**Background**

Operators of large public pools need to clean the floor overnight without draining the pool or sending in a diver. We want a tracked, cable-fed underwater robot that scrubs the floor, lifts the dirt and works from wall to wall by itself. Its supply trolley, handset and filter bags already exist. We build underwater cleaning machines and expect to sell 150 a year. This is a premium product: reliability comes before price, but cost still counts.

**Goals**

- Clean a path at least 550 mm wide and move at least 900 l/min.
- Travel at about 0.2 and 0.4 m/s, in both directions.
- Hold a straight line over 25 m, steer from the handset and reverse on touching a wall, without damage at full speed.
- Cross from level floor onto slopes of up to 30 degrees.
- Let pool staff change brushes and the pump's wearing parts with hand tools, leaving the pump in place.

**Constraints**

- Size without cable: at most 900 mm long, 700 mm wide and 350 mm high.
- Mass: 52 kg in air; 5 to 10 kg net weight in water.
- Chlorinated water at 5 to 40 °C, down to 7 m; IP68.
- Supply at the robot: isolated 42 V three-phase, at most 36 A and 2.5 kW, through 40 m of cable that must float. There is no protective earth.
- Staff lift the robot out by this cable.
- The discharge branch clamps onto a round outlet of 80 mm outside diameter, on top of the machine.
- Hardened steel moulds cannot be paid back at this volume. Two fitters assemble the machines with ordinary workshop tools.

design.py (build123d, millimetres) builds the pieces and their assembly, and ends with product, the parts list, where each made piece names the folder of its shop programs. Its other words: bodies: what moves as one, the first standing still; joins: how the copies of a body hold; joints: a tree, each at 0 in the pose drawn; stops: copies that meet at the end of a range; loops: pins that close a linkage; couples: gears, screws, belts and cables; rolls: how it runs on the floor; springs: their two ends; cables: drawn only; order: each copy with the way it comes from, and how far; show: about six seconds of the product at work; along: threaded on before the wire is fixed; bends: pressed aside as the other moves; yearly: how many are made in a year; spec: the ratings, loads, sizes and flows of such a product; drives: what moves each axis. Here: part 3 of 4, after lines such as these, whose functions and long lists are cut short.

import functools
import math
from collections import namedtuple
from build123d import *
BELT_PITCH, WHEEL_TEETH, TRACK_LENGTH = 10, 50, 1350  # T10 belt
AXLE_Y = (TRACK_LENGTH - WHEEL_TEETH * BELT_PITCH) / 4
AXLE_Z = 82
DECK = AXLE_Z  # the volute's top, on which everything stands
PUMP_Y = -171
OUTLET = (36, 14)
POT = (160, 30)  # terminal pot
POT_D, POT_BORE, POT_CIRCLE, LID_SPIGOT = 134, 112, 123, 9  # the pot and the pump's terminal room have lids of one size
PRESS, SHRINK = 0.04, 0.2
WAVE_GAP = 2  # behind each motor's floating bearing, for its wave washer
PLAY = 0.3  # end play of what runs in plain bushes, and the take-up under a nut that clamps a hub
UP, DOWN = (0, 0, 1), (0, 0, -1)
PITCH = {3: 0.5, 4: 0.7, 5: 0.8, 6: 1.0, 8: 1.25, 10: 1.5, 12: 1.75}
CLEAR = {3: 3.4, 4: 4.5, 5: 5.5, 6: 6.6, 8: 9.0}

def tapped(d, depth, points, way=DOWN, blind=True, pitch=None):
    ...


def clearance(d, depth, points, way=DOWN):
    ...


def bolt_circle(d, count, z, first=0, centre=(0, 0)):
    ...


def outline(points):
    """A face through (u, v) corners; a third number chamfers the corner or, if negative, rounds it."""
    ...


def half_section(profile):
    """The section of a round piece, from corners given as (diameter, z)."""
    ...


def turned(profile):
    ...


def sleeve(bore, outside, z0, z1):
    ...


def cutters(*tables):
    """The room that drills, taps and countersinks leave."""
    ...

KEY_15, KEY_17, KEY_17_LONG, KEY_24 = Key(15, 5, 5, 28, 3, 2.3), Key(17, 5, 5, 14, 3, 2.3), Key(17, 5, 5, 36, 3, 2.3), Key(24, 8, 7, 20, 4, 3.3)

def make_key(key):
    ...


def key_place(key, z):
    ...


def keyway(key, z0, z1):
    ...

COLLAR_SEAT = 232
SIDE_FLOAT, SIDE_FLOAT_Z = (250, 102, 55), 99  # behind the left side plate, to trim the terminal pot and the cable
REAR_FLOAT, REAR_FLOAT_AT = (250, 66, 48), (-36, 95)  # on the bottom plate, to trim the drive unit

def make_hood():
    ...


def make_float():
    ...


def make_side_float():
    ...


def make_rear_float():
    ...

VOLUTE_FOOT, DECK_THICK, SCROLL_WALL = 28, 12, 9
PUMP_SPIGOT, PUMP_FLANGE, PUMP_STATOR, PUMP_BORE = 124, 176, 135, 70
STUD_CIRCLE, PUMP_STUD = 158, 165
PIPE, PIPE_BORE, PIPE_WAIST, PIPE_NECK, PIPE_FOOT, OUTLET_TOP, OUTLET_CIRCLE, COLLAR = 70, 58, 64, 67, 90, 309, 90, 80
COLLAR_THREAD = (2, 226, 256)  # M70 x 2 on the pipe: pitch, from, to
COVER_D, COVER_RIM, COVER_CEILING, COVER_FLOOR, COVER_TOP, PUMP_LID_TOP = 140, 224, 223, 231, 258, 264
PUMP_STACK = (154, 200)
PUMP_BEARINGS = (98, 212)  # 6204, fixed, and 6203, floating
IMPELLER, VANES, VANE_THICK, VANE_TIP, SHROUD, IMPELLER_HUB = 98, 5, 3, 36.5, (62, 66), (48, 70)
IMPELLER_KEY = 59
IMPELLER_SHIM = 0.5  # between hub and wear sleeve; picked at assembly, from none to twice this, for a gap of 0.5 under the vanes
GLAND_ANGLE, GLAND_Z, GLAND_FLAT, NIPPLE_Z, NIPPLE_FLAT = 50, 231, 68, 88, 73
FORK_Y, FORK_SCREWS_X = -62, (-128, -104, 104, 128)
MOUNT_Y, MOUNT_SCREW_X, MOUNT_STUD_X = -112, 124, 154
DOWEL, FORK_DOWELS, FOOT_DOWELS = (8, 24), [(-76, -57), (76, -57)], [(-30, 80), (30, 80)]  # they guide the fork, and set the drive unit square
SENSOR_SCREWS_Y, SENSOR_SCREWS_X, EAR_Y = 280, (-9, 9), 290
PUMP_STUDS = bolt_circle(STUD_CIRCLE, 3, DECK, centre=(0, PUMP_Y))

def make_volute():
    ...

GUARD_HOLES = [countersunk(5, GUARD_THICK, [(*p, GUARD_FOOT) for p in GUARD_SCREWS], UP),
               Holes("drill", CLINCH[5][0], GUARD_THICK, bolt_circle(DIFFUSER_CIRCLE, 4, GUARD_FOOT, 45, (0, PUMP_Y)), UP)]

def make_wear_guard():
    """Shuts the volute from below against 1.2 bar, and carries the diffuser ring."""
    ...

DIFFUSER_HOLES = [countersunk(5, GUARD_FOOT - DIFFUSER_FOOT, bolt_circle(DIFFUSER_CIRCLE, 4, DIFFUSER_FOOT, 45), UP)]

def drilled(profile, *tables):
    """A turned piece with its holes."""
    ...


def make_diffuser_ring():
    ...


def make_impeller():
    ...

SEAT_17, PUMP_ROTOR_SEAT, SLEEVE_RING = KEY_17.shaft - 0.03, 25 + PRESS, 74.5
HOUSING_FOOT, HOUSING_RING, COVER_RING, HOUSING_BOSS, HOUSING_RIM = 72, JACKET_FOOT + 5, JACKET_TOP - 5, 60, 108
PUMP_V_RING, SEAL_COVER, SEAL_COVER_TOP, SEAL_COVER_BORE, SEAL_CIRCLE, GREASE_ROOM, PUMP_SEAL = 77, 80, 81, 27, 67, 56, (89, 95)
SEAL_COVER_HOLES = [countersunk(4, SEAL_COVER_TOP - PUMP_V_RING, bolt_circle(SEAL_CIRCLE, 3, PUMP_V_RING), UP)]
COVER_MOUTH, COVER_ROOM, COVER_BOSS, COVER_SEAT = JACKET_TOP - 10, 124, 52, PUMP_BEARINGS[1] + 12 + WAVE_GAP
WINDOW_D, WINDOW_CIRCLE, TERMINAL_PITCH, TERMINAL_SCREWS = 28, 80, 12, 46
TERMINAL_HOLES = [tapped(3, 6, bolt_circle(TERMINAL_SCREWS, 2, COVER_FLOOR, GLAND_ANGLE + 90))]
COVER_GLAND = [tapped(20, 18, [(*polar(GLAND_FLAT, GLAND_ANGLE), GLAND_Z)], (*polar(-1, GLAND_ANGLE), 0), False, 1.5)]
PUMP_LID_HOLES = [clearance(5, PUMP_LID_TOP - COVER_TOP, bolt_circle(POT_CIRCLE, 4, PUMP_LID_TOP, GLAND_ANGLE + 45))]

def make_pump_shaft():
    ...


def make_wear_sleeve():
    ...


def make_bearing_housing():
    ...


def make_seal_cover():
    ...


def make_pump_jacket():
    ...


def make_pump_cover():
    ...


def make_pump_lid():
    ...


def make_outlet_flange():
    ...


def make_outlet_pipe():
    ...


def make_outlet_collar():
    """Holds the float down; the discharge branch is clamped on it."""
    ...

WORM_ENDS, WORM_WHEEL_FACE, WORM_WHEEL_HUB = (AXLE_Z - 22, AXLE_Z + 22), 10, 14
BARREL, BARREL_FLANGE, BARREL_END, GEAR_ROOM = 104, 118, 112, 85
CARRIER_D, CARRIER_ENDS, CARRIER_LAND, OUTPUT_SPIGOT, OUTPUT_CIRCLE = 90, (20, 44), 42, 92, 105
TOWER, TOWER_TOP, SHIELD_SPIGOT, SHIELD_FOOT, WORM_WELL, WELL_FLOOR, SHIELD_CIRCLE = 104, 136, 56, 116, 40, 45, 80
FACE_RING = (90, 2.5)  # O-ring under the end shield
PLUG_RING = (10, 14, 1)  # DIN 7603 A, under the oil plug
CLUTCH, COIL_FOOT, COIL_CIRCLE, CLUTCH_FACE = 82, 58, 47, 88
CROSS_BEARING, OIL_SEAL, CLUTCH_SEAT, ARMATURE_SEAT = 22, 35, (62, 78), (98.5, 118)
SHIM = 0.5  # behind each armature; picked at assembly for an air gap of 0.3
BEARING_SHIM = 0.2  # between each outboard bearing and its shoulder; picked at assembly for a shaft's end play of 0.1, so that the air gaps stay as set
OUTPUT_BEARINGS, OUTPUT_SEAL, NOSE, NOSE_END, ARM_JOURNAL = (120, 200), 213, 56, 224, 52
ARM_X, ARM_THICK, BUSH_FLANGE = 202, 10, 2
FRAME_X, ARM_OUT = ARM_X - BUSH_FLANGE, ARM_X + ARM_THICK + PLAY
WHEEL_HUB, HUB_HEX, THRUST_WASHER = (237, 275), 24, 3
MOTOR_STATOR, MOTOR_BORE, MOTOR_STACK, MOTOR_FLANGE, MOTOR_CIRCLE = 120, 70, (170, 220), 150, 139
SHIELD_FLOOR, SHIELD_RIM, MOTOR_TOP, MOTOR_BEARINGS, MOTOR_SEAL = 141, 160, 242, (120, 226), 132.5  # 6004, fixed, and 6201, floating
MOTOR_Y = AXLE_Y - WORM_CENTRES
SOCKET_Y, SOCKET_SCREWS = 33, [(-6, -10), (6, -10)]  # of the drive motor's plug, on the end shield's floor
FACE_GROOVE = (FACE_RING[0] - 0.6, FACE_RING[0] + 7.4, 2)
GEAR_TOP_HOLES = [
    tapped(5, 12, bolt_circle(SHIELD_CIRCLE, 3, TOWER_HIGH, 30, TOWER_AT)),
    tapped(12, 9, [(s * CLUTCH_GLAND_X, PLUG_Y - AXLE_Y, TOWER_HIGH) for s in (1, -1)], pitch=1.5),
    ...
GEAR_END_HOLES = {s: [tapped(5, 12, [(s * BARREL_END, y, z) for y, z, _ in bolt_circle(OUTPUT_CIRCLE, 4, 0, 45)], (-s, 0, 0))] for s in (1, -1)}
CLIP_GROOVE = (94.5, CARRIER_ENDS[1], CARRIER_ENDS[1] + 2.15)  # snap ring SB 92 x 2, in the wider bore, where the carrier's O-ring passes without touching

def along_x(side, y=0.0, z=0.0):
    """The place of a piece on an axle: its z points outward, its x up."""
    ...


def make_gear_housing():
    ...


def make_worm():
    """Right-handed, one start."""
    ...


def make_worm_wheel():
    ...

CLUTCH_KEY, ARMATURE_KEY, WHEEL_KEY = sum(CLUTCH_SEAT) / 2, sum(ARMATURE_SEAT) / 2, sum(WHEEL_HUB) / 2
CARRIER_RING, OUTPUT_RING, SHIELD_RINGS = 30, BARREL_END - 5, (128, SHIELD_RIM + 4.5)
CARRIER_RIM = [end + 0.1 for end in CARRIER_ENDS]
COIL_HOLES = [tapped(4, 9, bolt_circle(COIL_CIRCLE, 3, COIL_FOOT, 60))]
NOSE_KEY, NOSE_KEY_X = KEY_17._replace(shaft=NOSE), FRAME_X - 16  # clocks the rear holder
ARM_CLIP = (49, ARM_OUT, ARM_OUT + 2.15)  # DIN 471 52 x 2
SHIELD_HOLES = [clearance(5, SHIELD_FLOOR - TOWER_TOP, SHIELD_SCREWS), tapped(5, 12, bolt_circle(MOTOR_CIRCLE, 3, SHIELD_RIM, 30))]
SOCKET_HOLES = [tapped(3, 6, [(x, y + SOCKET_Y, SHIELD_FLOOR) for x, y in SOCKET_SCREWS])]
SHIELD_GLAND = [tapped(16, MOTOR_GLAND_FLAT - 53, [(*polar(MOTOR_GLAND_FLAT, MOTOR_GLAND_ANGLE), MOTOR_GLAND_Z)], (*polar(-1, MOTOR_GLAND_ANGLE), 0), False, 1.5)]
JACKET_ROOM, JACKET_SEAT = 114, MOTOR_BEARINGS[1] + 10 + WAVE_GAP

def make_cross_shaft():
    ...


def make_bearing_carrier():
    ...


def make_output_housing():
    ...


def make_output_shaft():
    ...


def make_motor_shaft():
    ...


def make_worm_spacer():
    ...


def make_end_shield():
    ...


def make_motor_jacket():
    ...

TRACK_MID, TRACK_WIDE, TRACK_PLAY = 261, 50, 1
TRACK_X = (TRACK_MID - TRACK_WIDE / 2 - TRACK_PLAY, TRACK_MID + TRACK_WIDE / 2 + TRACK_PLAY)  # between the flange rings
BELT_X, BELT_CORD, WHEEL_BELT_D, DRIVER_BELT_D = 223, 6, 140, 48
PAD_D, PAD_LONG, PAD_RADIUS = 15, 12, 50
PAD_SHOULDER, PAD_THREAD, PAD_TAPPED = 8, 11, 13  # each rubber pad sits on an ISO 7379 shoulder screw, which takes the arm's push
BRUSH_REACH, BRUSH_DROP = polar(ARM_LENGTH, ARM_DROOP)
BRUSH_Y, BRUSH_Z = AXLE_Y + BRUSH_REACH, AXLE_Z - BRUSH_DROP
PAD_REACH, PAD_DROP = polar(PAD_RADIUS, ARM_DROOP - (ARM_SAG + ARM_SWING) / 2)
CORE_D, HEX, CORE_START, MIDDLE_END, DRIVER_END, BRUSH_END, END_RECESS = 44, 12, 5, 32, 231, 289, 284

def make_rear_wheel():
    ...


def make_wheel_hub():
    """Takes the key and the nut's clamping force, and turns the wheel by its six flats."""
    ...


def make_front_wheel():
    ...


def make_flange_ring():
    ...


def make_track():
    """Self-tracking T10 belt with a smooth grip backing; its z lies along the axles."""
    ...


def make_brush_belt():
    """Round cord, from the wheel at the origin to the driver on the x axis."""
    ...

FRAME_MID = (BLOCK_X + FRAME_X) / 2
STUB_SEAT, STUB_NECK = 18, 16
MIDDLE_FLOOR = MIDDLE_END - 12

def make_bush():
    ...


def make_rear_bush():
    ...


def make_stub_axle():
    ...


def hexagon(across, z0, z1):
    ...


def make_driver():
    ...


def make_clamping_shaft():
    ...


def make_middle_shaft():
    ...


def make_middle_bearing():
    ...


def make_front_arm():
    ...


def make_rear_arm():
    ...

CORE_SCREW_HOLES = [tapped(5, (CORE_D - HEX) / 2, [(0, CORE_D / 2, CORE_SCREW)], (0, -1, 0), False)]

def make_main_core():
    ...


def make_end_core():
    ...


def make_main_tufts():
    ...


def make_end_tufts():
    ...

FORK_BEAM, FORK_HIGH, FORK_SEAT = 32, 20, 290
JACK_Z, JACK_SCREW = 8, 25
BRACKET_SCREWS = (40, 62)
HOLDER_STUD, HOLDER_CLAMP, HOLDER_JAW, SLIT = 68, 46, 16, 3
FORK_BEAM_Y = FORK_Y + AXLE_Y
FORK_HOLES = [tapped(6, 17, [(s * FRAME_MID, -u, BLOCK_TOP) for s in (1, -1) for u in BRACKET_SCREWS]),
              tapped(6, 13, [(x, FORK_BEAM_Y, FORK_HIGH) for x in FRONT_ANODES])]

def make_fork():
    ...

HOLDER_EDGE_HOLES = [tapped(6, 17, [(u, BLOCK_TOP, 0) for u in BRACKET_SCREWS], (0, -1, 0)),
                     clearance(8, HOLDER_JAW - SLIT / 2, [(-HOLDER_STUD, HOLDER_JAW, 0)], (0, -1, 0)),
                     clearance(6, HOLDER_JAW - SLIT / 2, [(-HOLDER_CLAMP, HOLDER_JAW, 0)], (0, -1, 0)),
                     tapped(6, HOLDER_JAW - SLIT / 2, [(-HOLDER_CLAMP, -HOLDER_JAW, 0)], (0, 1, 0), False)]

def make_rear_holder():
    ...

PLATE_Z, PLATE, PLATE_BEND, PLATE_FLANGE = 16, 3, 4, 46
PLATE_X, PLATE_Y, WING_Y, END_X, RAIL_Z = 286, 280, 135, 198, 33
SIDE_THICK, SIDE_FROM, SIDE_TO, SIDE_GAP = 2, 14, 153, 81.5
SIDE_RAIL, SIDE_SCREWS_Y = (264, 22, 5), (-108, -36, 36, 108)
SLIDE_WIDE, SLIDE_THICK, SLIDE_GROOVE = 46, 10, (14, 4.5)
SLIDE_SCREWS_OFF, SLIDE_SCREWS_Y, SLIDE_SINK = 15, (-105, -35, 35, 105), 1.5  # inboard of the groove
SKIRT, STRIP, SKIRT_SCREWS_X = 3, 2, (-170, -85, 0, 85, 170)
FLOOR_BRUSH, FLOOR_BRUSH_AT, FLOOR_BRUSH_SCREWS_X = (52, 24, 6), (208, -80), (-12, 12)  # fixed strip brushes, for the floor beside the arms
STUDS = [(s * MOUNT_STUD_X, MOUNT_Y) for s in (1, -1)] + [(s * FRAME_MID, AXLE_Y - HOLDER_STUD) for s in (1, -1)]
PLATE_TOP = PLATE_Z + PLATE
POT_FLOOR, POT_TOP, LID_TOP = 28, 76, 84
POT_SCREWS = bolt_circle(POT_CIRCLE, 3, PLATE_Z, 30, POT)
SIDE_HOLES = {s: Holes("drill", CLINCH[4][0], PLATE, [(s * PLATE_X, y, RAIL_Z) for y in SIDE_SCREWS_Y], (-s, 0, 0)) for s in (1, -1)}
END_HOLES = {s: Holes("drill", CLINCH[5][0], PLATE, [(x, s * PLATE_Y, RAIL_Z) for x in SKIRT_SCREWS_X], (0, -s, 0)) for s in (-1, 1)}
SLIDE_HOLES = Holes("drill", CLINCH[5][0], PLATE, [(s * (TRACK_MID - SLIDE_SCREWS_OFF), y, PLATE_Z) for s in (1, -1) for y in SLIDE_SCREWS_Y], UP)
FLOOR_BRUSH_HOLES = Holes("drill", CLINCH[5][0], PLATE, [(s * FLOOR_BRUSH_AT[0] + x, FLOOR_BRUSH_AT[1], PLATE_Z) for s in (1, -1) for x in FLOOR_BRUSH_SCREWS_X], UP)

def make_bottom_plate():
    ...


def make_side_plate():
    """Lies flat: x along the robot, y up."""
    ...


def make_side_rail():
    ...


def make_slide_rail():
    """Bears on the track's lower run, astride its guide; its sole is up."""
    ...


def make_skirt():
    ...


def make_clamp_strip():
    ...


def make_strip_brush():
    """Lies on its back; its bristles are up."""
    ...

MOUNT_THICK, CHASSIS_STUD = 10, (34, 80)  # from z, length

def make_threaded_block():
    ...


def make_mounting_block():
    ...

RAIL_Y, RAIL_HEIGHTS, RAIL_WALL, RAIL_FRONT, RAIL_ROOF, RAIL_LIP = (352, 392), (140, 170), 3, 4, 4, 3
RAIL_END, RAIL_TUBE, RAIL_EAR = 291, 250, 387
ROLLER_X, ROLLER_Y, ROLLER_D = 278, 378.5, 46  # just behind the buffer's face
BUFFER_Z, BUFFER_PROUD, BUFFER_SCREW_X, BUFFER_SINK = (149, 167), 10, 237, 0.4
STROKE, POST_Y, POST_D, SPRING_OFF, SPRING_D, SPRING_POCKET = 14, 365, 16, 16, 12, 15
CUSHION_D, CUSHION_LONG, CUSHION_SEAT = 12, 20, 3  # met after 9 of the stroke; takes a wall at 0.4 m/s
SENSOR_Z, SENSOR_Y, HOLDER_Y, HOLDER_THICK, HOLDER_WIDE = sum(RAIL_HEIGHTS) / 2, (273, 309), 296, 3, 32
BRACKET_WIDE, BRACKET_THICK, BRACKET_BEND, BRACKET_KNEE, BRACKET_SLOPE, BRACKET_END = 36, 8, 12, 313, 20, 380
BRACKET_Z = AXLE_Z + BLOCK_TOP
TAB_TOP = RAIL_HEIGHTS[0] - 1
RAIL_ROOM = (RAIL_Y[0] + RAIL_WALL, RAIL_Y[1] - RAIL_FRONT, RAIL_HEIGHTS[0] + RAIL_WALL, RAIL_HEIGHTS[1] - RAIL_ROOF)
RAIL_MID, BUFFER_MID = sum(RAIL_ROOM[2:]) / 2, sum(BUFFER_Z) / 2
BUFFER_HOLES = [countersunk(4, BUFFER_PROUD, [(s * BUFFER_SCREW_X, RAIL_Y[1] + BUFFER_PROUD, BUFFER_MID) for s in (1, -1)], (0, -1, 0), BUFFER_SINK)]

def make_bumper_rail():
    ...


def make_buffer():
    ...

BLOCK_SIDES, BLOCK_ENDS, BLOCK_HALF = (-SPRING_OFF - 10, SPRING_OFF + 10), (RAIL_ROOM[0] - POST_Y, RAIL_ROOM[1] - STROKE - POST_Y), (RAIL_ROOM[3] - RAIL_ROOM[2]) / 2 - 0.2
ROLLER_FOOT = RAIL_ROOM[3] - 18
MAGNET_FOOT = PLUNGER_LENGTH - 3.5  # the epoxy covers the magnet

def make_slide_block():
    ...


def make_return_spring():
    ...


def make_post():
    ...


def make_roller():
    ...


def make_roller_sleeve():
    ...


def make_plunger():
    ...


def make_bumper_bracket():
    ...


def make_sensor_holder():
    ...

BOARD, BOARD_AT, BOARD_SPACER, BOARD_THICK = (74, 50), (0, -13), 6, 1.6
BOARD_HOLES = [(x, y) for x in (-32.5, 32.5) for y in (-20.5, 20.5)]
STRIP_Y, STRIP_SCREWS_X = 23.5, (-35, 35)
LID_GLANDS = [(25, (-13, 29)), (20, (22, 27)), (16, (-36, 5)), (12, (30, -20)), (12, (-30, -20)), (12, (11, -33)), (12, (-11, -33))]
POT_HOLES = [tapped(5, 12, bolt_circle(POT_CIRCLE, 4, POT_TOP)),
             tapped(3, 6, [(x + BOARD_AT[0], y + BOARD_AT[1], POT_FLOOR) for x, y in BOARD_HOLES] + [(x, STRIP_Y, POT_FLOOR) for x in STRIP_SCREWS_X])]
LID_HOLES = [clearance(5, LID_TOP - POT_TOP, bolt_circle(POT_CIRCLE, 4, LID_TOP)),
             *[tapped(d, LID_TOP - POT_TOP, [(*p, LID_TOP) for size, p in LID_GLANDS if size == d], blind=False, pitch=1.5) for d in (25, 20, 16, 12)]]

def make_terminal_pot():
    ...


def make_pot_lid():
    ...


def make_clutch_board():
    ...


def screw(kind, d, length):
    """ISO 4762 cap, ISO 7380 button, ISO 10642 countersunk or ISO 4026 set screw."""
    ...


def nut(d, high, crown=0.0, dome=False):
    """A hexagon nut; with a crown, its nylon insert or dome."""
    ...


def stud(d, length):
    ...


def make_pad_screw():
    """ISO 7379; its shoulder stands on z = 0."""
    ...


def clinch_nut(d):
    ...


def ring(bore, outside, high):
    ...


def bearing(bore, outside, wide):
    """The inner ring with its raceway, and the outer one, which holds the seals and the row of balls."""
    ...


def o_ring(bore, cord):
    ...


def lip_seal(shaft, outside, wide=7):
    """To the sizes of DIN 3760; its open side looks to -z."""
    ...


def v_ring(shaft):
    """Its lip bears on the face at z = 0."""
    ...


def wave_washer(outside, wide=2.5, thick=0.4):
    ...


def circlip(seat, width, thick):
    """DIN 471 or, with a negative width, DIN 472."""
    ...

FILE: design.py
def stator(outside, bore, stack, winding):
    (z0, z1), (d, high) = stack, winding
    return turned([(bore, z0), (bore + 7, z0), (bore + 7, z0 - high, -4), (d, z0 - high, -4), (d, z0), (outside + SHRINK, z0, 0.5), (outside + SHRINK, z1, 0.5), (d, z1), (d, z1 + high, -4), (bore + 7, z1 + high, -4), (bore + 7, z1), (bore, z1)])


def cage_rotor(shaft, bore, stack, rings):
    return turned([(shaft, stack[0] - rings), (bore - 0.7, stack[0] - rings, 1.5), (bore - 0.7, stack[1] + rings, 1.5), (shaft, stack[1] + rings)])


def make_clutch_coil():
    return drilled([(36, COIL_FOOT), (CLUTCH, COIL_FOOT, 1), (CLUTCH, CLUTCH_FACE - 6), (58, CLUTCH_FACE - 6), (58, COIL_FOOT + 3), (36, COIL_FOOT + 3)], clearance(4, 3, COIL_HOLES[0].points, UP))


def keyed_hub(section, seat):
    with BuildPart() as hub:
        revolve(half_section(section), Axis.Z)
        add(keyway(KEY_17, *seat), mode=Mode.SUBTRACT)
    return hub.part


def make_clutch_rotor():
    a, b = CLUTCH_SEAT[0], CLUTCH_SEAT[1] + PLAY
    return keyed_hub([(17, a), (34, a), (34, a + 6), (57.4, a + 6), (57.4, CLUTCH_FACE - 5.5), (CLUTCH, CLUTCH_FACE - 5.5), (CLUTCH, CLUTCH_FACE), (30, CLUTCH_FACE), (30, b), (17, b)], (a, b))


def make_clutch_armature():
    """Drawn engaged."""
    a, b = ARMATURE_SEAT[0] - PLAY, ARMATURE_SEAT[1] - SHIM
    return keyed_hub([(17, a), (30, a), (30, CLUTCH_FACE), (CLUTCH, CLUTCH_FACE), (CLUTCH, CLUTCH_FACE + 5), (56, CLUTCH_FACE + 5), (56, CLUTCH_FACE + 10), (40, CLUTCH_FACE + 10), (40, a + 8), (28, a + 8), (28, b), (17, b)], (a, b))


def gland(thread, cable):
    across, high = {12: (15, 22), 16: (19, 25), 20: (24, 28), 25: (29, 32)}[thread]
    with BuildPart() as piece:
        revolve(half_section([(cable, -8), (thread, -8), (thread, 3.5), (thread, 5.5), (across + 1.6, 5.5), (across + 1.6, high, -3), (cable, high)]), Axis.Z)
        add(hexagon(across, 0, 3.5))
        Cylinder(cable / 2, 20, mode=Mode.SUBTRACT)
    return piece.part


def hex_headed(d, length, across, high):
    with BuildPart() as piece:
        revolve(half_section(sleeve(0, d, -length, high)), Axis.Z)
        add(hexagon(across, 0, high))
    return piece.part


def grease_nipple():
    """DIN 71412 B: its head leans 45 degrees toward +x."""
    with BuildPart() as nipple:
        add(hex_headed(8, 6, 9, 9))
        add(Pos(0, 0, 7) * Rot(0, 45, 0) * turned([(0, 0), (5, 0), (5, 5), (4, 8), (6.5, 10), (4, 13), (0, 13)]))
    return nipple.part


def terminal_block(ways, pitch, length, screws, high=10):
    with BuildPart() as block:
        Box(length, 20, 7, align=(Align.CENTER, Align.CENTER, Align.MIN))
        with Locations((0, 0, 7)):
            with GridLocations(pitch, 0, ways, 1):
                Box(pitch - 0.8, 20, high, align=(Align.CENTER, Align.CENTER, Align.MIN))
        with Locations(*[(x, 0) for x in screws]):
            Hole(CLEAR[3] / 2)
        with Locations(*[(x, 0, 7) for x in screws]):
            Cylinder(3, high, align=(Align.CENTER, Align.CENTER, Align.MIN), mode=Mode.SUBTRACT)
    return block.part


SOCKET, PLUG_BODY, PLUG_NOSE = (20, 14, 11), 14, 10


def plug_nose():
    """One cut corner keys it."""
    y, z = SOCKET[1] / 2 - 1.5, SOCKET[2] - 1.5
    return extrude(Plane.YZ.offset(-SOCKET[0] / 2) * outline([(-y, 1.5), (y, 1.5), (y, z, 2.5), (-y, z)]), PLUG_NOSE, mode=Mode.PRIVATE)


def make_motor_socket():
    with BuildPart() as socket:
        Box(*SOCKET, align=(Align.CENTER, Align.CENTER, Align.MIN))
        with BuildSketch():
            with Locations((0, SOCKET_SCREWS[0][1])):
                Rectangle(SOCKET[0], 7)
            with Locations(*SOCKET_SCREWS):
                Circle(CLEAR[3] / 2, mode=Mode.SUBTRACT)
        extrude(amount=7)
        add(plug_nose(), mode=Mode.SUBTRACT)
    return socket.part


def make_motor_plug():
    with BuildPart() as plug:
        with Locations((-SOCKET[0] / 2, 0, 0.5)):
            Box(PLUG_BODY, SOCKET[1], SOCKET[2] - 0.5, align=(Align.MAX, Align.CENTER, Align.MIN))
        add(plug_nose())
    return plug.part


def make_end_plug():
    """Its z points out of the rail."""
    high, wide = RAIL_ROOM[3] - RAIL_ROOM[2], RAIL_ROOM[1] - RAIL_ROOM[0]
    with BuildPart() as plug:
        with BuildSketch():
            RectangleRounded(high, wide, 1)
        extrude(amount=-9)
        with BuildSketch(Plane.XY.offset(-2)):
            RectangleRounded(high - 4, wide - 4, 1)
        extrude(amount=-7, mode=Mode.SUBTRACT)
    return plug.part


# The cable (390 g/m) floats by the air that is sealed in its ribbed sleeve (110 g/m): the two displace 565 g/m
FLOATING_CABLE, CONDUIT, RIB_PITCH, RIB_DEPTH, CUFF, GUARD_HOSE = 18, 28, 6.5, 1.2, 20, (0.16, 0.53)
CABLE_FOOT = (POT[0] + LID_GLANDS[0][1][0], POT[1] + LID_GLANDS[0][1][1], POT_TOP - 6)
# The robot is lifted by its cable. Ahead of the sleeve, a ribbed pipe clamp (DIN 3015-1, group 2) squeezes the bare sheath and holds it to the left output housing
STAY_X, STAY_THICK, GRIP_Y, GRIP_Z = BARREL_END + 10, 6, 180, 187
GRIP_LONG, GRIP_WIDE, GRIP_HIGH, GRIP_SCREWS, GRIP_BORE, GRIP_COVER = 42, 30, 33, 26, 17.2, 3
GRIP_X = STAY_X + STAY_THICK + GRIP_HIGH / 2
STAY_SCREWS = [(AXLE_Y + y, AXLE_Z + z) for y, z, _ in bolt_circle(OUTPUT_CIRCLE, 4, 0, 45)[:2]]
STAY_HOLES = [clearance(5, STAY_THICK, [(*p, STAY_THICK) for p in STAY_SCREWS]), tapped(6, STAY_THICK, [(GRIP_Y, GRIP_Z + s * GRIP_SCREWS / 2, STAY_THICK) for s in (1, -1)], blind=False)]
CABLE_RISE = [(*CABLE_FOOT[:2], LID_TOP + 34), (146, 79, 165), (GRIP_X, 124, GRIP_Z - 1), (GRIP_X, GRIP_Y - 25, GRIP_Z)]
CABLE_WAY = [(GRIP_X, GRIP_Y + 20, GRIP_Z), (151, 260, 200), (172, 312, 243), (195, 352, 281), (225, 378, 308), (257, 392, 323), (293, 400, 331), (384, 405, 330), (443, 405, 326)]


def hose(way, stations):
    """A hose along the way, through (share of the length, diameter, bore)."""
    hoop = lambda t, d: Wire.make_circle(d / 2, Plane(way @ t, x_dir=(way % t).cross(Vector(-1, 1, 0)), z_dir=way % t))
    outside, inside = [hoop(t, d) for t, d, _ in stations], [hoop(t, bore) for t, _, bore in stations]
    skins = [face for rings in (outside, inside) for a, b in zip(rings, rings[1:]) for face in [Face.make_surface_from_curves(a.edge(), b.edge())]]
    piece = Solid(Shell([*skins, Face(outside[0], [inside[0]]), Face(outside[-1], [inside[-1]])]))
    return piece.fix()


def curve(points, *ways):
    return Edge.make_spline([Vector(p) for p in points], [Vector(way).normalized() for way in ways], scale=False)


def sleeve_line():
    return curve(CABLE_WAY, (0, 1, 0), (1, 0, -0.1))


def stay_outline():
    (back, low), (front, _), top = *STAY_SCREWS, GRIP_Z + GRIP_LONG / 2
    left, right = GRIP_Y - GRIP_WIDE / 2, GRIP_Y + GRIP_WIDE / 2
    return outline([(left, low - 9, -4), (front + 6, low - 9, -4), (AXLE_Y, low + 6, -30), (back - 6, low - 9, -4), (back + 10, low - 9, -4), (back + 10, low + 10, -8), (right, top - GRIP_LONG, -20), (right, top, -4), (left, top, -4)])


def make_cable_stay():
    """Lies flat: x along the robot, y up."""
    with BuildPart() as stay:
        extrude(stay_outline(), STAY_THICK)
        add(cutters(*STAY_HOLES), mode=Mode.SUBTRACT)
    return stay.part


def grip_block(z0, z1):
    """A half of the pipe clamp, or its cover plate; the cable runs along x."""
    with BuildPart() as block:
        with BuildSketch(Plane.XY.offset(z0)):
            RectangleRounded(GRIP_WIDE, GRIP_LONG, 4)
            with GridLocations(0, GRIP_SCREWS, 1, 2):
                Circle(3.4, mode=Mode.SUBTRACT)
        extrude(amount=z1 - z0)
        Cylinder(GRIP_BORE / 2, GRIP_WIDE, rotation=(0, 90, 0), mode=Mode.SUBTRACT)
    return block.part


def make_floating_cable():
    # cable and sleeve run on for 40 m to the trolley
    way = Wire([Edge.make_line(CABLE_FOOT, CABLE_RISE[0]), curve(CABLE_RISE, UP, (0, 1, 0)), Edge.make_line(CABLE_RISE[-1], CABLE_WAY[0]), sleeve_line()])
    with BuildPart() as lead:
        with BuildSketch(Plane(CABLE_FOOT)):
            Circle(FLOATING_CABLE / 2)
        sweep(path=way)
    return lead.part


def make_cable_sleeve():
    """A smooth cuff seals its end on the cable."""
    way = sleeve_line()
    count, cuff = 2 * round(way.length / RIB_PITCH), 2 * round(CUFF / RIB_PITCH)
    return hose(way, [(k / count, CONDUIT - 2 * RIB_DEPTH, FLOATING_CABLE - 0.4) if k < cuff else (k / count, CONDUIT - 2 * RIB_DEPTH * (k % 2), CONDUIT - 5) for k in range(count + 1)])


def make_guard_hose():
    start, end = GUARD_HOSE
    return hose(sleeve_line(), [(start + (end - start) * k / 24, CONDUIT + 8, CONDUIT - 0.4) for k in range(25)])


# ---------------------------------------------------------------- assembly
SIDES = {"left": 1, "right": -1}
ENDS = {"front": -1, "rear": 1}
CORNERS = [(end, side) for end in ENDS.values() for side in SIDES.values()]  # copies 1 to 4
FLIP = Rot(180, 0, 0)


def heads(table, lift=0.0, at=Location(), only=slice(None)):
    """The places of the screws in a table of holes, their heads lifted by what they clamp."""
    return [at * Plane(Vector(p) - Vector(table.way) * lift, z_dir=-Vector(table.way)).location for p in table.points[only]]


def up(place, *heights):
    return [place * Pos(0, 0, z) for z in heights]


def each(places, *moves):
    return [place * (Pos(0, 0, move) if isinstance(move, (int, float)) else move) for place in places for move in moves]


def outward(z):
    """Turned over about z, so that its own z points to the middle."""
    return Pos(0, 0, z) * FLIP


PUMP, MOTOR, POT_AT, OUTLET_AT = Pos(0, PUMP_Y), Pos(0, MOTOR_Y), Pos(*POT), Pos(*OUTLET)
GEARBOX, FORK = Pos(0, AXLE_Y, AXLE_Z), Pos(0, -AXLE_Y, AXLE_Z)
REAR = [along_x(side, AXLE_Y, AXLE_Z) for side in SIDES.values()]
FRONT = [along_x(side, -AXLE_Y, AXLE_Z) for side in SIDES.values()]
FRONT_WHEELS = each(FRONT, Rot(0, 0, -5.5 * 360 / WHEEL_TEETH))  # a tooth on top, where the track has a gap
BRUSHES = [along_x(side, end * BRUSH_Y, BRUSH_Z) for end, side in CORNERS]
PADS = [along_x(side, end * (AXLE_Y + PAD_REACH), AXLE_Z - PAD_DROP) * Pos(0, 0, FRAME_X) for end, side in CORNERS]
TURNS = [Rot(0, 0, 180), Rot(0, 0, 0)]  # front, rear
BRACKETS = [Pos(side * FRAME_MID, 0) * TURNS[end > 0] for end, side in CORNERS]
HOLDERS = [Plane((side * FRAME_MID, AXLE_Y, AXLE_Z), x_dir=(0, 1, 0), z_dir=(1, 0, 0)).location for side in SIDES.values()]
BLOCKS = [Pos(side * FRAME_MID, end * POST_Y, RAIL_MID) * TURNS[end > 0] * Rot(0, 180 * (side != end), 0) for end, side in CORNERS]
SPRINGS, CUSHIONS = (each(BLOCKS, Plane((x, BLOCK_ENDS[1] - SPRING_POCKET, 0), z_dir=(0, 1, 0)).location) for x in (-SPRING_OFF, SPRING_OFF))
ROLLERS = [Pos(side * ROLLER_X, end * ROLLER_Y) for end, side in CORNERS]
SENSORS = each(TURNS, Plane((0, 0, SENSOR_Z), z_dir=(0, 1, 0)).location)
PLUNGERS = each(TURNS, Plane((0, RAIL_Y[0], SENSOR_Z), z_dir=(0, -1, 0)).location)
SIDE_PLATES = [Plane((side * PLATE_X, 0, 0), x_dir=(0, side, 0), z_dir=(side, 0, 0)).location for side in SIDES.values()]
SKIRTS = each(TURNS, Plane((0, PLATE_Y, 0), x_dir=(-1, 0, 0), z_dir=(0, 1, 0)).location)
SLIDE_RAILS = [Pos(side * TRACK_MID, 0, PLATE_Z) * Rot(0, 0, 90 * side) * FLIP for side in SIDES.values()]
FLOOR_BRUSHES = [Pos(side * FLOOR_BRUSH_AT[0], FLOOR_BRUSH_AT[1], PLATE_Z) * FLIP for side in SIDES.values()]
STUD_SEATS = [(DECK, DECK + MOUNT_THICK)] * 2 + [(AXLE_Z + SLIT / 2, AXLE_Z + HOLDER_JAW)] * 2
STUD_WASHERS = [place for p, (under, over) in zip(STUDS, STUD_SEATS) for place in (Pos(*p, under) * FLIP, Pos(*p, over))]
OUTPUTS = [place * Rot(0, 0, -90 * side) for place, side in zip(REAR, SIDES.values())]  # their keys to the rear
JACKS = [Plane((x, y - DOWEL[0] / 2 - JACK_SCREW, DECK + JACK_Z), x_dir=(1, 0, 0), z_dir=(0, -1, 0)).location for x, y in FORK_DOWELS]
MOTOR_SOCKET = MOTOR * Pos(0, SOCKET_Y, SHIELD_FLOOR)
BOARD_POSTS = [POT_AT * Pos(x + BOARD_AT[0], y + BOARD_AT[1], POT_FLOOR) for x, y in BOARD_HOLES]
ANODES = heads(FORK_HOLES[1], at=FORK) + heads(GEAR_TOP_HOLES[5], at=GEARBOX)
LID_SEATS = [POT_AT * Pos(*p, LID_TOP) for _, p in LID_GLANDS]
STAY = Plane.YZ.offset(STAY_X).location
GRIP = STAY * Pos(GRIP_Y, GRIP_Z, GRIP_X - STAY_X)
BRACKET_WASHERS = each(BRACKETS, *[Pos(0, AXLE_Y + u, BRACKET_Z + BRACKET_THICK) for u in BRACKET_SCREWS])
WASHER, BIG_WASHER, HEAVY_WASHER, ANODE_THICK = 1.6, 2.5, 3, 10
THIN_CABLE, MOTOR_CABLE, PUMP_CABLE = 4, 8, 12


def on_arm(x):
    """In the plane of each arm: the origin on the axle, x toward the brush."""
    return [Plane((side * x, end * AXLE_Y, AXLE_Z), x_dir=(0, end * BRUSH_REACH, -BRUSH_DROP), z_dir=(1, 0, 0)).location for end, side in CORNERS]


def copies(places, piece):
    return [place * piece for place in places]


if __name__ == "__main__":
    b6004, b6201, b6203, b6204 = bearing(20, 42, 12), bearing(12, 32, 10), bearing(17, 40, 12), bearing(20, 47, 14)
    shaft_bearings = each(REAR, CROSS_BEARING) + each(REAR, *OUTPUT_BEARINGS)
    hub_nuts = [PUMP * outward(IMPELLER_HUB[0]), *each(REAR, CLUTCH_SEAT[1] + PLAY), *each(REAR, outward(ARMATURE_SEAT[0] - PLAY))]
    wheel_nuts = each(FRONT, WHEEL_HUB[1] + PLAY) + each(REAR, WHEEL_HUB[1])
    frame_washers = [FORK * Pos(x, FORK_BEAM_Y, FORK_HIGH) for x in FORK_SCREWS_X] + heads(GEAR_TOP_HOLES[4], at=GEARBOX) + [Pos(s * MOUNT_SCREW_X, MOUNT_Y, DECK + MOUNT_THICK) for s in (1, -1)]
    cover_washers = [Pos(x, y, COVER_RIM) for x, y, _ in PUMP_STUDS]
    terminal_screws = heads(POT_HOLES[1], 7, POT_AT, slice(4, 6)) + heads(TERMINAL_HOLES[0], 7, PUMP) + heads(SOCKET_HOLES[0], 7, MOTOR)
    assembly = Compound(children=[
        Location() * make_hood(),  # Hood-1
        Location() * make_float(),  # Float-1
        SIDE_PLATES[0] * Pos(0, SIDE_FLOAT_Z, -SIDE_FLOAT[2] / 2) * make_side_float(),  # Side float-1
        Pos(*REAR_FLOAT_AT, PLATE_TOP + REAR_FLOAT[2] / 2) * make_rear_float(),  # Rear float-1
        Location() * make_volute(),  # Volute-1
        *copies([Pos(*p, DECK - DECK_THICK) for p in FORK_DOWELS + FOOT_DOWELS], turned([(0, 0), (DOWEL[0], 0, 0.8), (*DOWEL, 0.8), (0, DOWEL[1])])),  # Dowel
        Location() * make_wear_guard(),  # Wear guard-1
        PUMP * make_diffuser_ring(),  # Diffuser ring-1
        *copies(heads(GUARD_HOLES[0]), screw("sunk", 5, 12)),  # Guard screw
        *copies(heads(DIFFUSER_HOLES[0], at=PUMP), screw("sunk", 5, 16)),  # Diffuser screw
        PUMP * make_impeller(),  # Impeller-1
        PUMP * Pos(0, 0, IMPELLER_HUB[1]) * ring(17, 24, IMPELLER_SHIM),  # Impeller shim-1
        PUMP * make_pump_shaft(),  # Pump shaft-1
        PUMP * make_wear_sleeve(),  # Wear sleeve-1
        PUMP * Pos(0, 0, SLEEVE_RING) * o_ring(16.5, 2),  # Sleeve O-ring-1
        PUMP * make_bearing_housing(),  # Bearing housing-1
        PUMP * make_pump_jacket(),  # Pump jacket-1
        PUMP * make_pump_cover(),  # Pump cover-1
        PUMP * make_pump_lid(),  # Pump lid-1
        PUMP * stator(PUMP_STATOR, PUMP_BORE, PUMP_STACK, (118, 20)),  # Pump stator-1
        PUMP * cage_rotor(25, PUMP_BORE, PUMP_STACK, 4),  # Pump rotor-1

        PUMP * Pos(0, 0, PUMP_BEARINGS[0]) * b6204[0],  # Lower pump bearing inner-1
        PUMP * Pos(0, 0, PUMP_BEARINGS[0]) * b6204[1],  # Lower pump bearing outer-1
        PUMP * Pos(0, 0, PUMP_BEARINGS[1]) * b6203[0],  # Upper pump bearing inner-1
        PUMP * Pos(0, 0, PUMP_BEARINGS[1]) * b6203[1],  # Upper pump bearing outer-1
        PUMP * Pos(0, 0, PUMP_BEARINGS[0] + 14.05) * circlip(49.5, -4.4, 1.75),  # Pump circlip-1
        PUMP * Pos(0, 0, COVER_SEAT - WAVE_GAP) * wave_washer(39.6),  # Pump wave washer-1
        PUMP * Pos(0, 0, PUMP_SEAL[0]) * lip_seal(25, 42, PUMP_SEAL[1] - PUMP_SEAL[0]),  # Pump seal-1
        PUMP * make_seal_cover(),  # Seal cover-1
        *copies(heads(SEAL_COVER_HOLES[0], at=PUMP), screw("sunk", 4, 10)),  # Seal cover screw
        PUMP * outward(PUMP_V_RING) * v_ring(25),  # Pump V-ring-1
        *copies(up(PUMP, HOUSING_RING, COVER_RING), o_ring(PUMP_STATOR - 5, 3)),  # Pump O-ring
        *copies([Pos(x, y, DECK - DECK_THICK + PUMP_STUD) for x, y, _ in PUMP_STUDS], stud(8, PUMP_STUD)),  # Pump stud
        PUMP * along_x(-1, 0, NIPPLE_Z) * Pos(0, 0, NIPPLE_FLAT) * grease_nipple(),  # Grease nipple-1
        PUMP * Pos(0, 0, COVER_FLOOR) * Rot(0, 0, GLAND_ANGLE + 90) * terminal_block(3, TERMINAL_PITCH, TERMINAL_SCREWS + 8, (-TERMINAL_SCREWS / 2, TERMINAL_SCREWS / 2)),  # Pump terminal-1
        *copies([*heads(COVER_GLAND[0], at=PUMP), LID_SEATS[1]], gland(20, PUMP_CABLE)),  # Pump gland
        OUTLET_AT * make_outlet_flange(),  # Outlet flange-1
        OUTLET_AT * make_outlet_pipe(),  # Outlet pipe-1
        OUTLET_AT * make_outlet_collar(),  # Outlet collar-1
        *copies([Pos(*p[:2], DECK + 10) for p in bolt_circle(OUTLET_CIRCLE, 3, 0, 44, OUTLET)], screw("cap", 6, 20)),  # Outlet screw
        GEARBOX * make_gear_housing(),  # Gear housing-1
        heads(GEAR_TOP_HOLES[2], PLUG_RING[2], GEARBOX)[0] * hex_headed(10, 8, 14, 6),  # Oil plug-1
        heads(GEAR_TOP_HOLES[2], at=GEARBOX)[0] * ring(*PLUG_RING),  # Oil plug washer-1
        REAR[0] * make_cross_shaft(),  # Cross shaft-1
        REAR[0] * make_worm_wheel(),  # Worm wheel-1
        REAR[0] * key_place(KEY_24, 0) * make_key(KEY_24),  # Worm wheel key-1
        REAR[0] * Pos(0, 0, -WORM_WHEEL_HUB - 1.25) * circlip(22.9, 3, 1.2),  # Worm wheel circlip-1
        *copies(REAR, make_bearing_carrier()),  # Bearing carrier
        *copies(each(REAR, CARRIER_RING), o_ring(CARRIER_D - 5, 3)),  # Carrier O-ring
        *copies(each(REAR, CARRIER_RIM[1]), circlip(CLIP_GROOVE[0], -4, 2)),  # Carrier circlip
        *copies(shaft_bearings, b6004[0]),  # Shaft bearing inner
        *copies(shaft_bearings, b6004[1]),  # Shaft bearing outer
        *copies(each(REAR, CROSS_BEARING + 12) + each(REAR, OUTPUT_BEARINGS[1] + 12), ring(30, 42, BEARING_SHIM)),  # Bearing shim
        *copies(each(REAR, OIL_SEAL) + each(REAR, outward(OUTPUT_SEAL + 7)), lip_seal(20, 35)),  # Shaft seal
        *copies(REAR, make_clutch_coil()),  # Clutch coil
        *copies(REAR, make_clutch_rotor()),  # Clutch rotor
        *copies(REAR, make_clutch_armature()),  # Clutch armature
        *copies(each(REAR, ARMATURE_SEAT[1] - SHIM), ring(17, 24, SHIM)),  # Clutch shim
        *copies([p for at in REAR for p in heads(COIL_HOLES[0], 3, at)], screw("cap", 4, 10)),  # Coil screw
        *copies([PUMP * key_place(KEY_17, IMPELLER_KEY), *each(REAR, key_place(KEY_17, CLUTCH_KEY)), *each(REAR, key_place(KEY_17, ARMATURE_KEY))], make_key(KEY_17)),  # Hub key
        *copies(each(OUTPUTS, key_place(NOSE_KEY, NOSE_KEY_X)), make_key(NOSE_KEY)),  # Holder key
        *copies(hub_nuts, ring(13, 24, BIG_WASHER)),  # Hub washer
        *copies([*each(hub_nuts, BIG_WASHER), hub_nuts[0] * Pos(0, 0, BIG_WASHER + 6)], nut(12, 6)),  # Hub nut
        *copies(OUTPUTS, make_output_housing()),  # Output housing
        *copies(REAR, make_output_shaft()),  # Output shaft
        *copies(each(REAR, OUTPUT_RING), o_ring(OUTPUT_SPIGOT - 5, 3)),  # Output O-ring
        *copies(each(REAR, OUTPUT_BEARINGS[0] - 1.8), circlip(44.5, -4.1, 1.75)),  # Output circlip
        *copies(each(REAR, NOSE_END), v_ring(20)),  # Face seal
        *copies(heads(GEAR_END_HOLES[1][0], 10, GEARBOX)[2:] + heads(GEAR_END_HOLES[-1][0], 10, GEARBOX), screw("cap", 5, 20)),  # Output screw
        STAY * make_cable_stay(),  # Cable stay-1
        *copies(heads(STAY_HOLES[0], at=STAY), screw("cap", 5, 25)),  # Stay screw
        MOTOR * make_motor_shaft(),  # Motor shaft-1
        MOTOR * make_worm(),  # Worm-1
        MOTOR * make_worm_spacer(),  # Worm spacer-1
        MOTOR * key_place(KEY_15, AXLE_Z) * make_key(KEY_15),  # Worm key-1
        MOTOR * outward(WORM_ENDS[0]) * ring(13, 24, BIG_WASHER),  # Worm washer-1
        MOTOR * outward(WORM_ENDS[0] - BIG_WASHER) * nut(12, 6),  # Worm nut-1
        MOTOR * make_end_shield(),  # End shield-1
        MOTOR * make_motor_jacket(),  # Motor jacket-1
        MOTOR * stator(MOTOR_STATOR, MOTOR_BORE, MOTOR_STACK, (104, 15)),  # Drive stator-1
        MOTOR * cage_rotor(22, MOTOR_BORE, MOTOR_STACK, 2),  # Drive rotor-1
        MOTOR * Pos(0, 0, MOTOR_BEARINGS[0]) * b6004[0],  # Lower motor bearing inner-1
        MOTOR * Pos(0, 0, MOTOR_BEARINGS[0]) * b6004[1],  # Lower motor bearing outer-1
        MOTOR * Pos(0, 0, MOTOR_BEARINGS[1]) * b6201[0],  # Upper motor bearing inner-1
        MOTOR * Pos(0, 0, MOTOR_BEARINGS[1]) * b6201[1],  # Upper motor bearing outer-1
        MOTOR * Pos(0, 0, MOTOR_BEARINGS[0] - 1.8) * circlip(44.5, -4.1, 1.75),  # Motor circlip-1
        MOTOR * Pos(0, 0, JACKET_SEAT - WAVE_GAP) * wave_washer(31.6),  # Motor wave washer-1
        MOTOR_SOCKET * make_motor_socket(),  # Motor socket-1
        MOTOR_SOCKET * make_motor_plug(),  # Motor plug-1
        MOTOR * Pos(0, 0, MOTOR_SEAL) * lip_seal(25, 35),  # Motor seal-1
        MOTOR * Pos(0, 0, SHIELD_RINGS[0]) * o_ring(SHIELD_SPIGOT - 5, 3),  # Spigot O-ring-1
        MOTOR * Pos(0, 0, TOWER_TOP - FACE_GROOVE[2] / 2) * o_ring(*FACE_RING),  # Shield O-ring-1
        MOTOR * Pos(0, 0, SHIELD_RINGS[1]) * o_ring(MOTOR_STATOR - 5, 3),  # Motor O-ring-1
        *copies(heads(SHIELD_HOLES[0], at=MOTOR), screw("cap", 5, 16)),  # Shield screw
        *copies(heads(SHIELD_HOLES[1], 8, MOTOR), screw("cap", 5, 16)),  # Jacket screw
        *copies([*heads(SHIELD_GLAND[0], at=MOTOR), LID_SEATS[2]], gland(16, MOTOR_CABLE)),  # Motor gland
        *copies(heads(GEAR_TOP_HOLES[1], at=GEARBOX) + LID_SEATS[3:], gland(12, THIN_CABLE)),  # Small gland
        FORK * make_fork(),  # Fork-1
        *copies(FRONT, make_stub_axle()),  # Stub axle
        *copies([FORK * Pos(s * FRAME_MID, 0, STUB_NECK / 2 + 25) for s in (1, -1)], screw("set", 8, 25)),  # Axle set screw
        *copies(HOLDERS, make_rear_holder()),  # Rear holder
        *copies([p for at in HOLDERS for p in heads(HOLDER_EDGE_HOLES[2], at=at)], screw("cap", 6, 30)),  # Clamp screw
        *copies([Pos(s * (MOUNT_SCREW_X + MOUNT_STUD_X) / 2, MOUNT_Y, DECK) for s in (1, -1)], make_mounting_block()),  # Mounting block
        *copies(frame_washers + cover_washers + STUD_WASHERS, ring(8.4, 16, WASHER)),  # Washer
        *copies(each(frame_washers[:4], WASHER), screw("cap", 8, 35)),  # Fork screw
        *copies(JACKS, hex_headed(6, JACK_SCREW, 10, 4)),  # Jack screw
        *copies(each(frame_washers[4:], WASHER), screw("cap", 8, 25)),  # Frame screw
        *copies(each(cover_washers + STUD_WASHERS, WASHER), nut(8, 6.8)),  # Nut
        *copies(ANODES, turned([(CLEAR[6], 0), (28, 0), (25, ANODE_THICK, -2), (CLEAR[6], ANODE_THICK)])),  # Anode
        *copies(each(ANODES, ANODE_THICK), screw("cap", 6, 20)),  # Anode screw
        *copies(FRONT_WHEELS, make_front_wheel()),  # Front wheel
        *copies(REAR, make_rear_wheel()),  # Rear wheel
        *copies(REAR, make_wheel_hub()),  # Wheel hub
        *copies(each(REAR, WHEEL_HUB[0] - THRUST_WASHER), ring(17, 30, THRUST_WASHER)),  # Thrust washer
        *copies(each(FRONT + REAR, outward(TRACK_X[0]), TRACK_X[1]), make_flange_ring()),  # Flange ring
        *copies(each(REAR, key_place(KEY_17_LONG, WHEEL_KEY)), make_key(KEY_17_LONG)),  # Wheel key
        *copies(wheel_nuts, ring(10.5, 30, BIG_WASHER)),  # Wheel washer
        *copies(each(wheel_nuts, BIG_WASHER), nut(10, 8.4, 3)),  # Wheel nut
        *copies([Pos(s * TRACK_MID, 0, AXLE_Z) * along_x(1) for s in (1, -1)], make_track()),  # Track
        *copies(on_arm(ARM_X + ARM_THICK / 2)[:2], make_front_arm()),  # Front arm
        *copies(on_arm(ARM_X + ARM_THICK / 2)[2:], make_rear_arm()),  # Rear arm
        *copies(each(BRUSHES + FRONT, FRAME_X) + each(FRONT, WHEEL_HUB[0] - BUSH_FLANGE, outward(WHEEL_HUB[1])), make_bush()),  # Bush
        *copies(each(REAR, FRAME_X), make_rear_bush()),  # Rear bush
        *copies(each(REAR, ARM_CLIP[1] + 0.05), circlip(ARM_CLIP[0], 5, 2)),  # Arm circlip
        *copies(PADS, ring(PAD_SHOULDER, PAD_D, PAD_LONG)),  # Rubber pad
        *copies(PADS, make_pad_screw()),  # Pad screw
        *copies(on_arm(BELT_X), make_brush_belt()),  # Brush belt
        *copies(BRUSHES, make_driver()),  # Driver
        *copies(BRUSHES, make_clamping_shaft()),  # Clamping shaft
        *copies(BRUSHES, make_main_core()),  # Main brush core
        *copies(BRUSHES, make_main_tufts()),  # Main brush tufts
        *copies([p for at in BRUSHES for p in heads(CORE_SCREW_HOLES[0], at=at)], screw("set", 5, 16)),  # Core screw
        *copies(BRUSHES, make_end_core()),  # End brush core
        *copies(BRUSHES, make_end_tufts()),  # End brush tufts
        *copies(BRUSHES[::2], make_middle_shaft()),  # Middle shaft
        *copies(BRUSHES[1::2], make_middle_bearing()),  # Middle bearing
        *copies(each(BRUSHES, outward(MIDDLE_FLOOR)), screw("cap", 6, 25)),  # Middle screw
        *copies(each(BRUSHES, END_RECESS), ring(6.4, 18, WASHER)),  # End washer
        *copies(each(BRUSHES, END_RECESS + WASHER), screw("button", 6, 16)),  # End screw
        Location() * make_bottom_plate(),  # Bottom plate-1
        *copies(each([p for h in SIDE_HOLES.values() for p in heads(h, -PLATE)], FLIP), clinch_nut(4)),  # Small clinch nut
        *copies(each([p for h in (*END_HOLES.values(), SLIDE_HOLES, GUARD_HOLES[1], FLOOR_BRUSH_HOLES) for p in heads(h, -h.depth)], FLIP), clinch_nut(5)),  # Clinch nut
        *copies(SIDE_PLATES, make_side_plate()),  # Side plate
        *copies(each(SIDE_PLATES, Pos(0, RAIL_Z, SIDE_THICK)), make_side_rail()),  # Side rail
        *copies([p for s in (1, -1) for p in heads(SIDE_HOLES[s], SIDE_THICK + SIDE_RAIL[2])], screw("sunk", 4, 16)),  # Side screw
        *copies(SLIDE_RAILS, make_slide_rail()),  # Slide rail
        *copies(heads(SLIDE_HOLES, SLIDE_THICK - SLIDE_SINK), screw("sunk", 5, 16)),  # Slide screw
        *copies(FLOOR_BRUSHES, make_strip_brush()),  # Strip brush
        *copies(heads(FLOOR_BRUSH_HOLES, FLOOR_BRUSH[2]), screw("sunk", 5, 12)),  # Strip brush screw
        *copies(SKIRTS, make_skirt()),  # Skirt
        *copies(each(SKIRTS, SKIRT), make_clamp_strip()),  # Clamp strip
        *copies([p for s in (-1, 1) for p in heads(END_HOLES[s], SKIRT + STRIP)], screw("button", 5, 12)),  # Skirt screw
        *copies([Pos(*p, PLATE_TOP) for p in STUDS], make_threaded_block()),  # Threaded block
        *copies([Pos(*p, PLATE_Z) * FLIP for p in STUDS], screw("button", 8, 16)),  # Block screw
        *copies([Pos(*p, sum(CHASSIS_STUD)) for p in STUDS], stud(8, CHASSIS_STUD[1])),  # Adjusting stud
        *copies(BRACKETS, make_bumper_bracket()),  # Bumper bracket
        *copies(BRACKET_WASHERS, ring(6.4, 17, HEAVY_WASHER)),  # Bracket washer
        *copies(each(BRACKET_WASHERS, HEAVY_WASHER), screw("cap", 6, 25)),  # Bracket screw
        *copies(TURNS, make_bumper_rail()),  # Bumper rail
        *copies(TURNS, make_buffer()),  # Buffer
        *copies([p for at in TURNS for p in heads(BUFFER_HOLES[0], -BUFFER_SINK, at)], screw("sunk", 4, 16)),  # Buffer screw
        *copies([along_x(side, end * sum(RAIL_ROOM[:2]) / 2, RAIL_MID) * Pos(0, 0, RAIL_TUBE) for end, side in CORNERS], make_end_plug()),  # End plug
        *copies(BLOCKS, make_slide_block()),  # Slide block
        *copies(SPRINGS, make_return_spring()),  # Return spring
        *copies(CUSHIONS, ring(0, CUSHION_D, CUSHION_LONG)),  # Rubber cushion
        *copies(each(BRACKETS, Pos(0, POST_Y)), make_post()),  # Post
        *copies(each(BRACKETS, Pos(0, POST_Y, TAB_TOP - BRACKET_THICK) * FLIP), screw("cap", 8, 30)),  # Post screw
        *copies(ROLLERS, make_roller()),  # Roller
        *copies(ROLLERS, make_roller_sleeve()),  # Roller sleeve
        *copies(each(ROLLERS, outward(ROLLER_FOOT - 2)), screw("button", 6, 30)),  # Roller screw
        *copies(each(ROLLERS, RAIL_HEIGHTS[1]), nut(6, 4.8, 7.2, True)),  # Dome nut
        *copies(PLUNGERS, make_plunger()),  # Plunger
        *copies(each(PLUNGERS, MAGNET_FOOT), ring(0, 8, 3)),  # Magnet
        *copies(each(PLUNGERS, outward(-RAIL_WALL)), screw("cap", 5, 12)),  # Plunger screw
        *copies(TURNS, make_sensor_holder()),  # Sensor holder
        *copies(each(TURNS, *[Pos(x, SENSOR_SCREWS_Y, DECK + HOLDER_THICK) for x in SENSOR_SCREWS_X]), screw("cap", 5, 12)),  # Holder screw
        *copies(each(SENSORS, SENSOR_Y[0]), ring(0, 12, SENSOR_Y[1] - SENSOR_Y[0])),  # Reed sensor
        *copies(each(SENSORS, HOLDER_Y - HOLDER_THICK - 6, HOLDER_Y), nut(12, 6)),  # Sensor nut
        POT_AT * make_terminal_pot(),  # Terminal pot-1
        POT_AT * make_pot_lid(),  # Pot lid-1
        *copies([POT_AT * Pos(0, 0, POT_TOP - LID_SPIGOT / 2), PUMP * Pos(0, 0, COVER_TOP - LID_SPIGOT / 2)], o_ring(POT_BORE - 5, 3)),  # Lid O-ring
        *copies(heads(LID_HOLES[0], at=POT_AT) + heads(PUMP_LID_HOLES[0], at=PUMP), screw("cap", 5, 16)),  # Lid screw
        *copies([Pos(*p) * FLIP for p in POT_SCREWS], screw("button", 5, 12)),  # Pot screw
        POT_AT * Pos(*BOARD_AT, POT_FLOOR + BOARD_SPACER) * make_clutch_board(),  # Clutch board-1
        *copies(BOARD_POSTS, ring(3.2, 6, BOARD_SPACER)),  # Board spacer
        POT_AT * Pos(0, STRIP_Y, POT_FLOOR) * terminal_block(9, 9.8, 88, STRIP_SCREWS_X),  # Terminal strip-1
        *copies(heads(POT_HOLES[1], BOARD_SPACER + BOARD_THICK, POT_AT, slice(4)) + terminal_screws, screw("cap", 3, 12)),  # Terminal screw
        LID_SEATS[0] * gland(25, FLOATING_CABLE - 0.4),  # Supply gland-1
        Location() * make_floating_cable(),  # Floating cable-1
        Location() * make_cable_sleeve(),  # Cable sleeve-1
        Location() * make_guard_hose(),  # Guard hose-1
        *copies([GRIP * FLIP, GRIP], grip_block(0.3, GRIP_HIGH / 2)),  # Cable clamp
        GRIP * grip_block(GRIP_HIGH / 2, GRIP_HIGH / 2 + GRIP_COVER),  # Cable clamp cover-1
        *copies(heads(STAY_HOLES[1], GRIP_HIGH + GRIP_COVER, STAY), screw("cap", 6, 45)),  # Cable clamp screw
    ])


# ---------------------------------------------------------------- product
def made(material, finish, *names, **more):
    return {name: {"folder": name.lower().replace(" ", "_"), "material": material, "finish": finish, **more} for name in names}


def bought(what, material, finish, **more):
    return {"bought": what, "material": material, "finish": finish, **more}


def thread(d, pitch, z0, z1, male=True, at=(0, 0)):
    return {"threads": [{"male": male, "d": d, "pitch": pitch, "from": [*at, z0], "to": [*at, z1]}]}


def n(name, *numbers):
    return [f"{name}-{k}" for k in numbers or (1,)]


def span(name, first, last):
    return n(name, *range(first, last + 1))


ALLOY, CAST, SHEET, STAINLESS, ACETAL = "aluminium 6061-T6", "aluminium A356", "aluminium 5052-H32", "stainless steel 316", "acetal (POM)"
# Set with anaerobic thread lock: the hub and worm nuts, the coil, seal cover, jack, pad, plunger, post, end, core and axle set screws, and the studs.
STANDARD = {
    "ISO10642 M5x12": ["Guard screw", "Strip brush screw"], "ISO10642 M5x16": ["Slide screw", "Diffuser screw"], "ISO10642 M4x10": ["Seal cover screw"], "ISO10642 M4x16": ["Side screw", "Buffer screw"],
    "ISO4017 M6x25": ["Jack screw"], "ISO4026 M5x16": ["Core screw"], "ISO4026 M8x25": ["Axle set screw"], "ISO2338 8x24": ["Dowel"],
    "ISO4762 M3x12": ["Terminal screw"], "ISO4762 M4x10": ["Coil screw"], "ISO4762 M5x12": ["Plunger screw", "Holder screw"], "ISO4762 M5x16": ["Shield screw", "Jacket screw", "Lid screw"],
    "ISO4762 M5x20": ["Output screw"], "ISO4762 M5x25": ["Stay screw"], "ISO4762 M6x20": ["Outlet screw", "Anode screw"], "ISO4762 M6x25": ["Middle screw", "Bracket screw"],
    "ISO4762 M6x30": ["Clamp screw"], "ISO4762 M6x45": ["Cable clamp screw"], "ISO4762 M8x25": ["Frame screw"], "ISO4762 M8x30": ["Post screw"], "ISO4762 M8x35": ["Fork screw"],
    "ISO7380 M5x12": ["Pot screw", "Skirt screw"], "ISO7380 M6x16": ["End screw"], "ISO7380 M6x30": ["Roller screw"], "ISO7380 M8x16": ["Block screw"],
    "CLINCH M4": ["Small clinch nut"], "CLINCH M5": ["Clinch nut"], f"ROD M8x{PUMP_STUD}": ["Pump stud"], "ROD M8x80": ["Adjusting stud"], "ISO4032 M8": ["Nut"],
    "ISO4035 M12": ["Hub nut", "Worm nut"], "ISO4035 M12x1": ["Sensor nut"], "ISO7040 M10": ["Wheel nut"], "DIN1587 M6": ["Dome nut"],
    "ISO7089 M8": ["Washer"], "ISO7089 M12": ["Hub washer", "Worm washer"], "ISO7089 M16": ["Thrust washer"]}
BEARINGS = {"Shaft": 6004, "Lower pump": 6204, "Upper pump": 6203, "Lower motor": 6004, "Upper motor": 6201}
O_RINGS = {"Pump": PUMP_STATOR, "Carrier": CARRIER_D, "Output": OUTPUT_SPIGOT, "Spigot": SHIELD_SPIGOT, "Motor": MOTOR_STATOR, "Lid": POT_BORE}
CIRCLIPS = {"Pump": "DIN 472 47x1.75", "Carrier": "SB 92x2", "Output": "DIN 472 42x1.75", "Motor": "DIN 472 42x1.75", "Worm wheel": "DIN 471 24x1.2", "Arm": "DIN 471 52x2"}
PUMP_MOTOR = "frameless induction motor 42 V three-phase 1.5 kW 2900 rpm class F"
DRIVE_MOTOR = "frameless pole-changing induction motor 42 V three-phase 250 W 700/1450 rpm class B"
CLUTCH_UNIT = "electromagnetic clutch 20 N m 42 V DC 0.6 A"
MAIN_BRUSH, END_BRUSH = "staple-set roller brush 92 x 195, PP on a PVC core", "staple-set end brush 92 x 58, PP on a PVC core"
MOTOR_PLUG = "keyed 6-way connector 9 A with mounting flange"

PIECES = {
    **made("ASA", "#2e3531 plastic", "Hood"),
    **made("foam", "#b5a788 plastic", "Float", "Side float", "Rear float"),
    **made(CAST, "black paint", "Volute", threads=[thread(8, PITCH[8], DECK, DECK - DECK_THICK, False, p[:2])["threads"][0] for p in PUMP_STUDS]),
    **made(CAST, "black paint", "Gear housing", "Fork"),
    **made(ALLOY, "aluminium", "Diffuser ring", "Bearing housing", "Pump jacket", "Pump cover", "Pump lid", "Bearing carrier", "Output housing", "End shield", "Motor jacket", "Terminal pot", "Pot lid", "Slide block"),
    **made(ALLOY, "#75766f paint", "Outlet flange"),
    **made(ALLOY, "#75766f paint", "Outlet pipe", **thread(PIPE, *COLLAR_THREAD)),
    **made(ACETAL, "black plastic", "Outlet collar", **thread(PIPE, COLLAR_THREAD[0], COLLAR_SEAT, COLLAR_THREAD[2] - 1, False)),
    **made(ALLOY, "#1c1c1c paint", "Front arm", "Rear arm", "Rear holder"),
    **made("aluminium 6063-T6", "aluminium", "Bumper rail"),
    **made(SHEET, "aluminium", "Bottom plate", "Bumper bracket", "Wear guard", "Cable stay"),
    **made(SHEET, "black paint", "Side plate", "Sensor holder"),
    **made(STAINLESS, "stainless steel", "Impeller", "Pump shaft", "Seal cover", "Output shaft", "Wheel hub", "Stub axle", "Clamping shaft", "Middle shaft", "Threaded block", "Mounting block", "Clamp strip",
           "Post", "Roller sleeve", "Plunger"),
    **made("steel C45", "steel", "Cross shaft", "Motor shaft", "Worm spacer"),
    **made(STAINLESS, "chrome", "Wear sleeve"),
    **made(ACETAL, "#eeeee6 plastic", "Front wheel", "Rear wheel", "Flange ring", "Roller", "Rear bush", "Middle bearing"),
    **made("HDPE", "#eeeee6 plastic", "Bush"),  # unlike the acetal drivers that run in it
    **made(ACETAL, "#6e7475 plastic", "Driver"),
    **made("HDPE", "#b4bfc2 plastic", "Side rail", "Slide rail"),
    **made("PVC", "#222322 plastic", "Buffer"),
    **made("rubber EPDM", "black rubber", "Skirt"),
    **made("stainless steel 304", "stainless steel", "Return spring"),
    **made("FR4", "green", "Clutch board"),
    **{name: bought(size, STAINLESS, "stainless steel") for size, names in STANDARD.items() for name in names},
    **{f"{name} bearing {part}": {"bought": f"BEARING {size}"} for name, size in BEARINGS.items() for part in ("inner", "outer")},
    **{f"{name} O-ring": {"bought": f"ORING {bore - 5}x3", "material": "rubber NBR"} for name, bore in O_RINGS.items()},
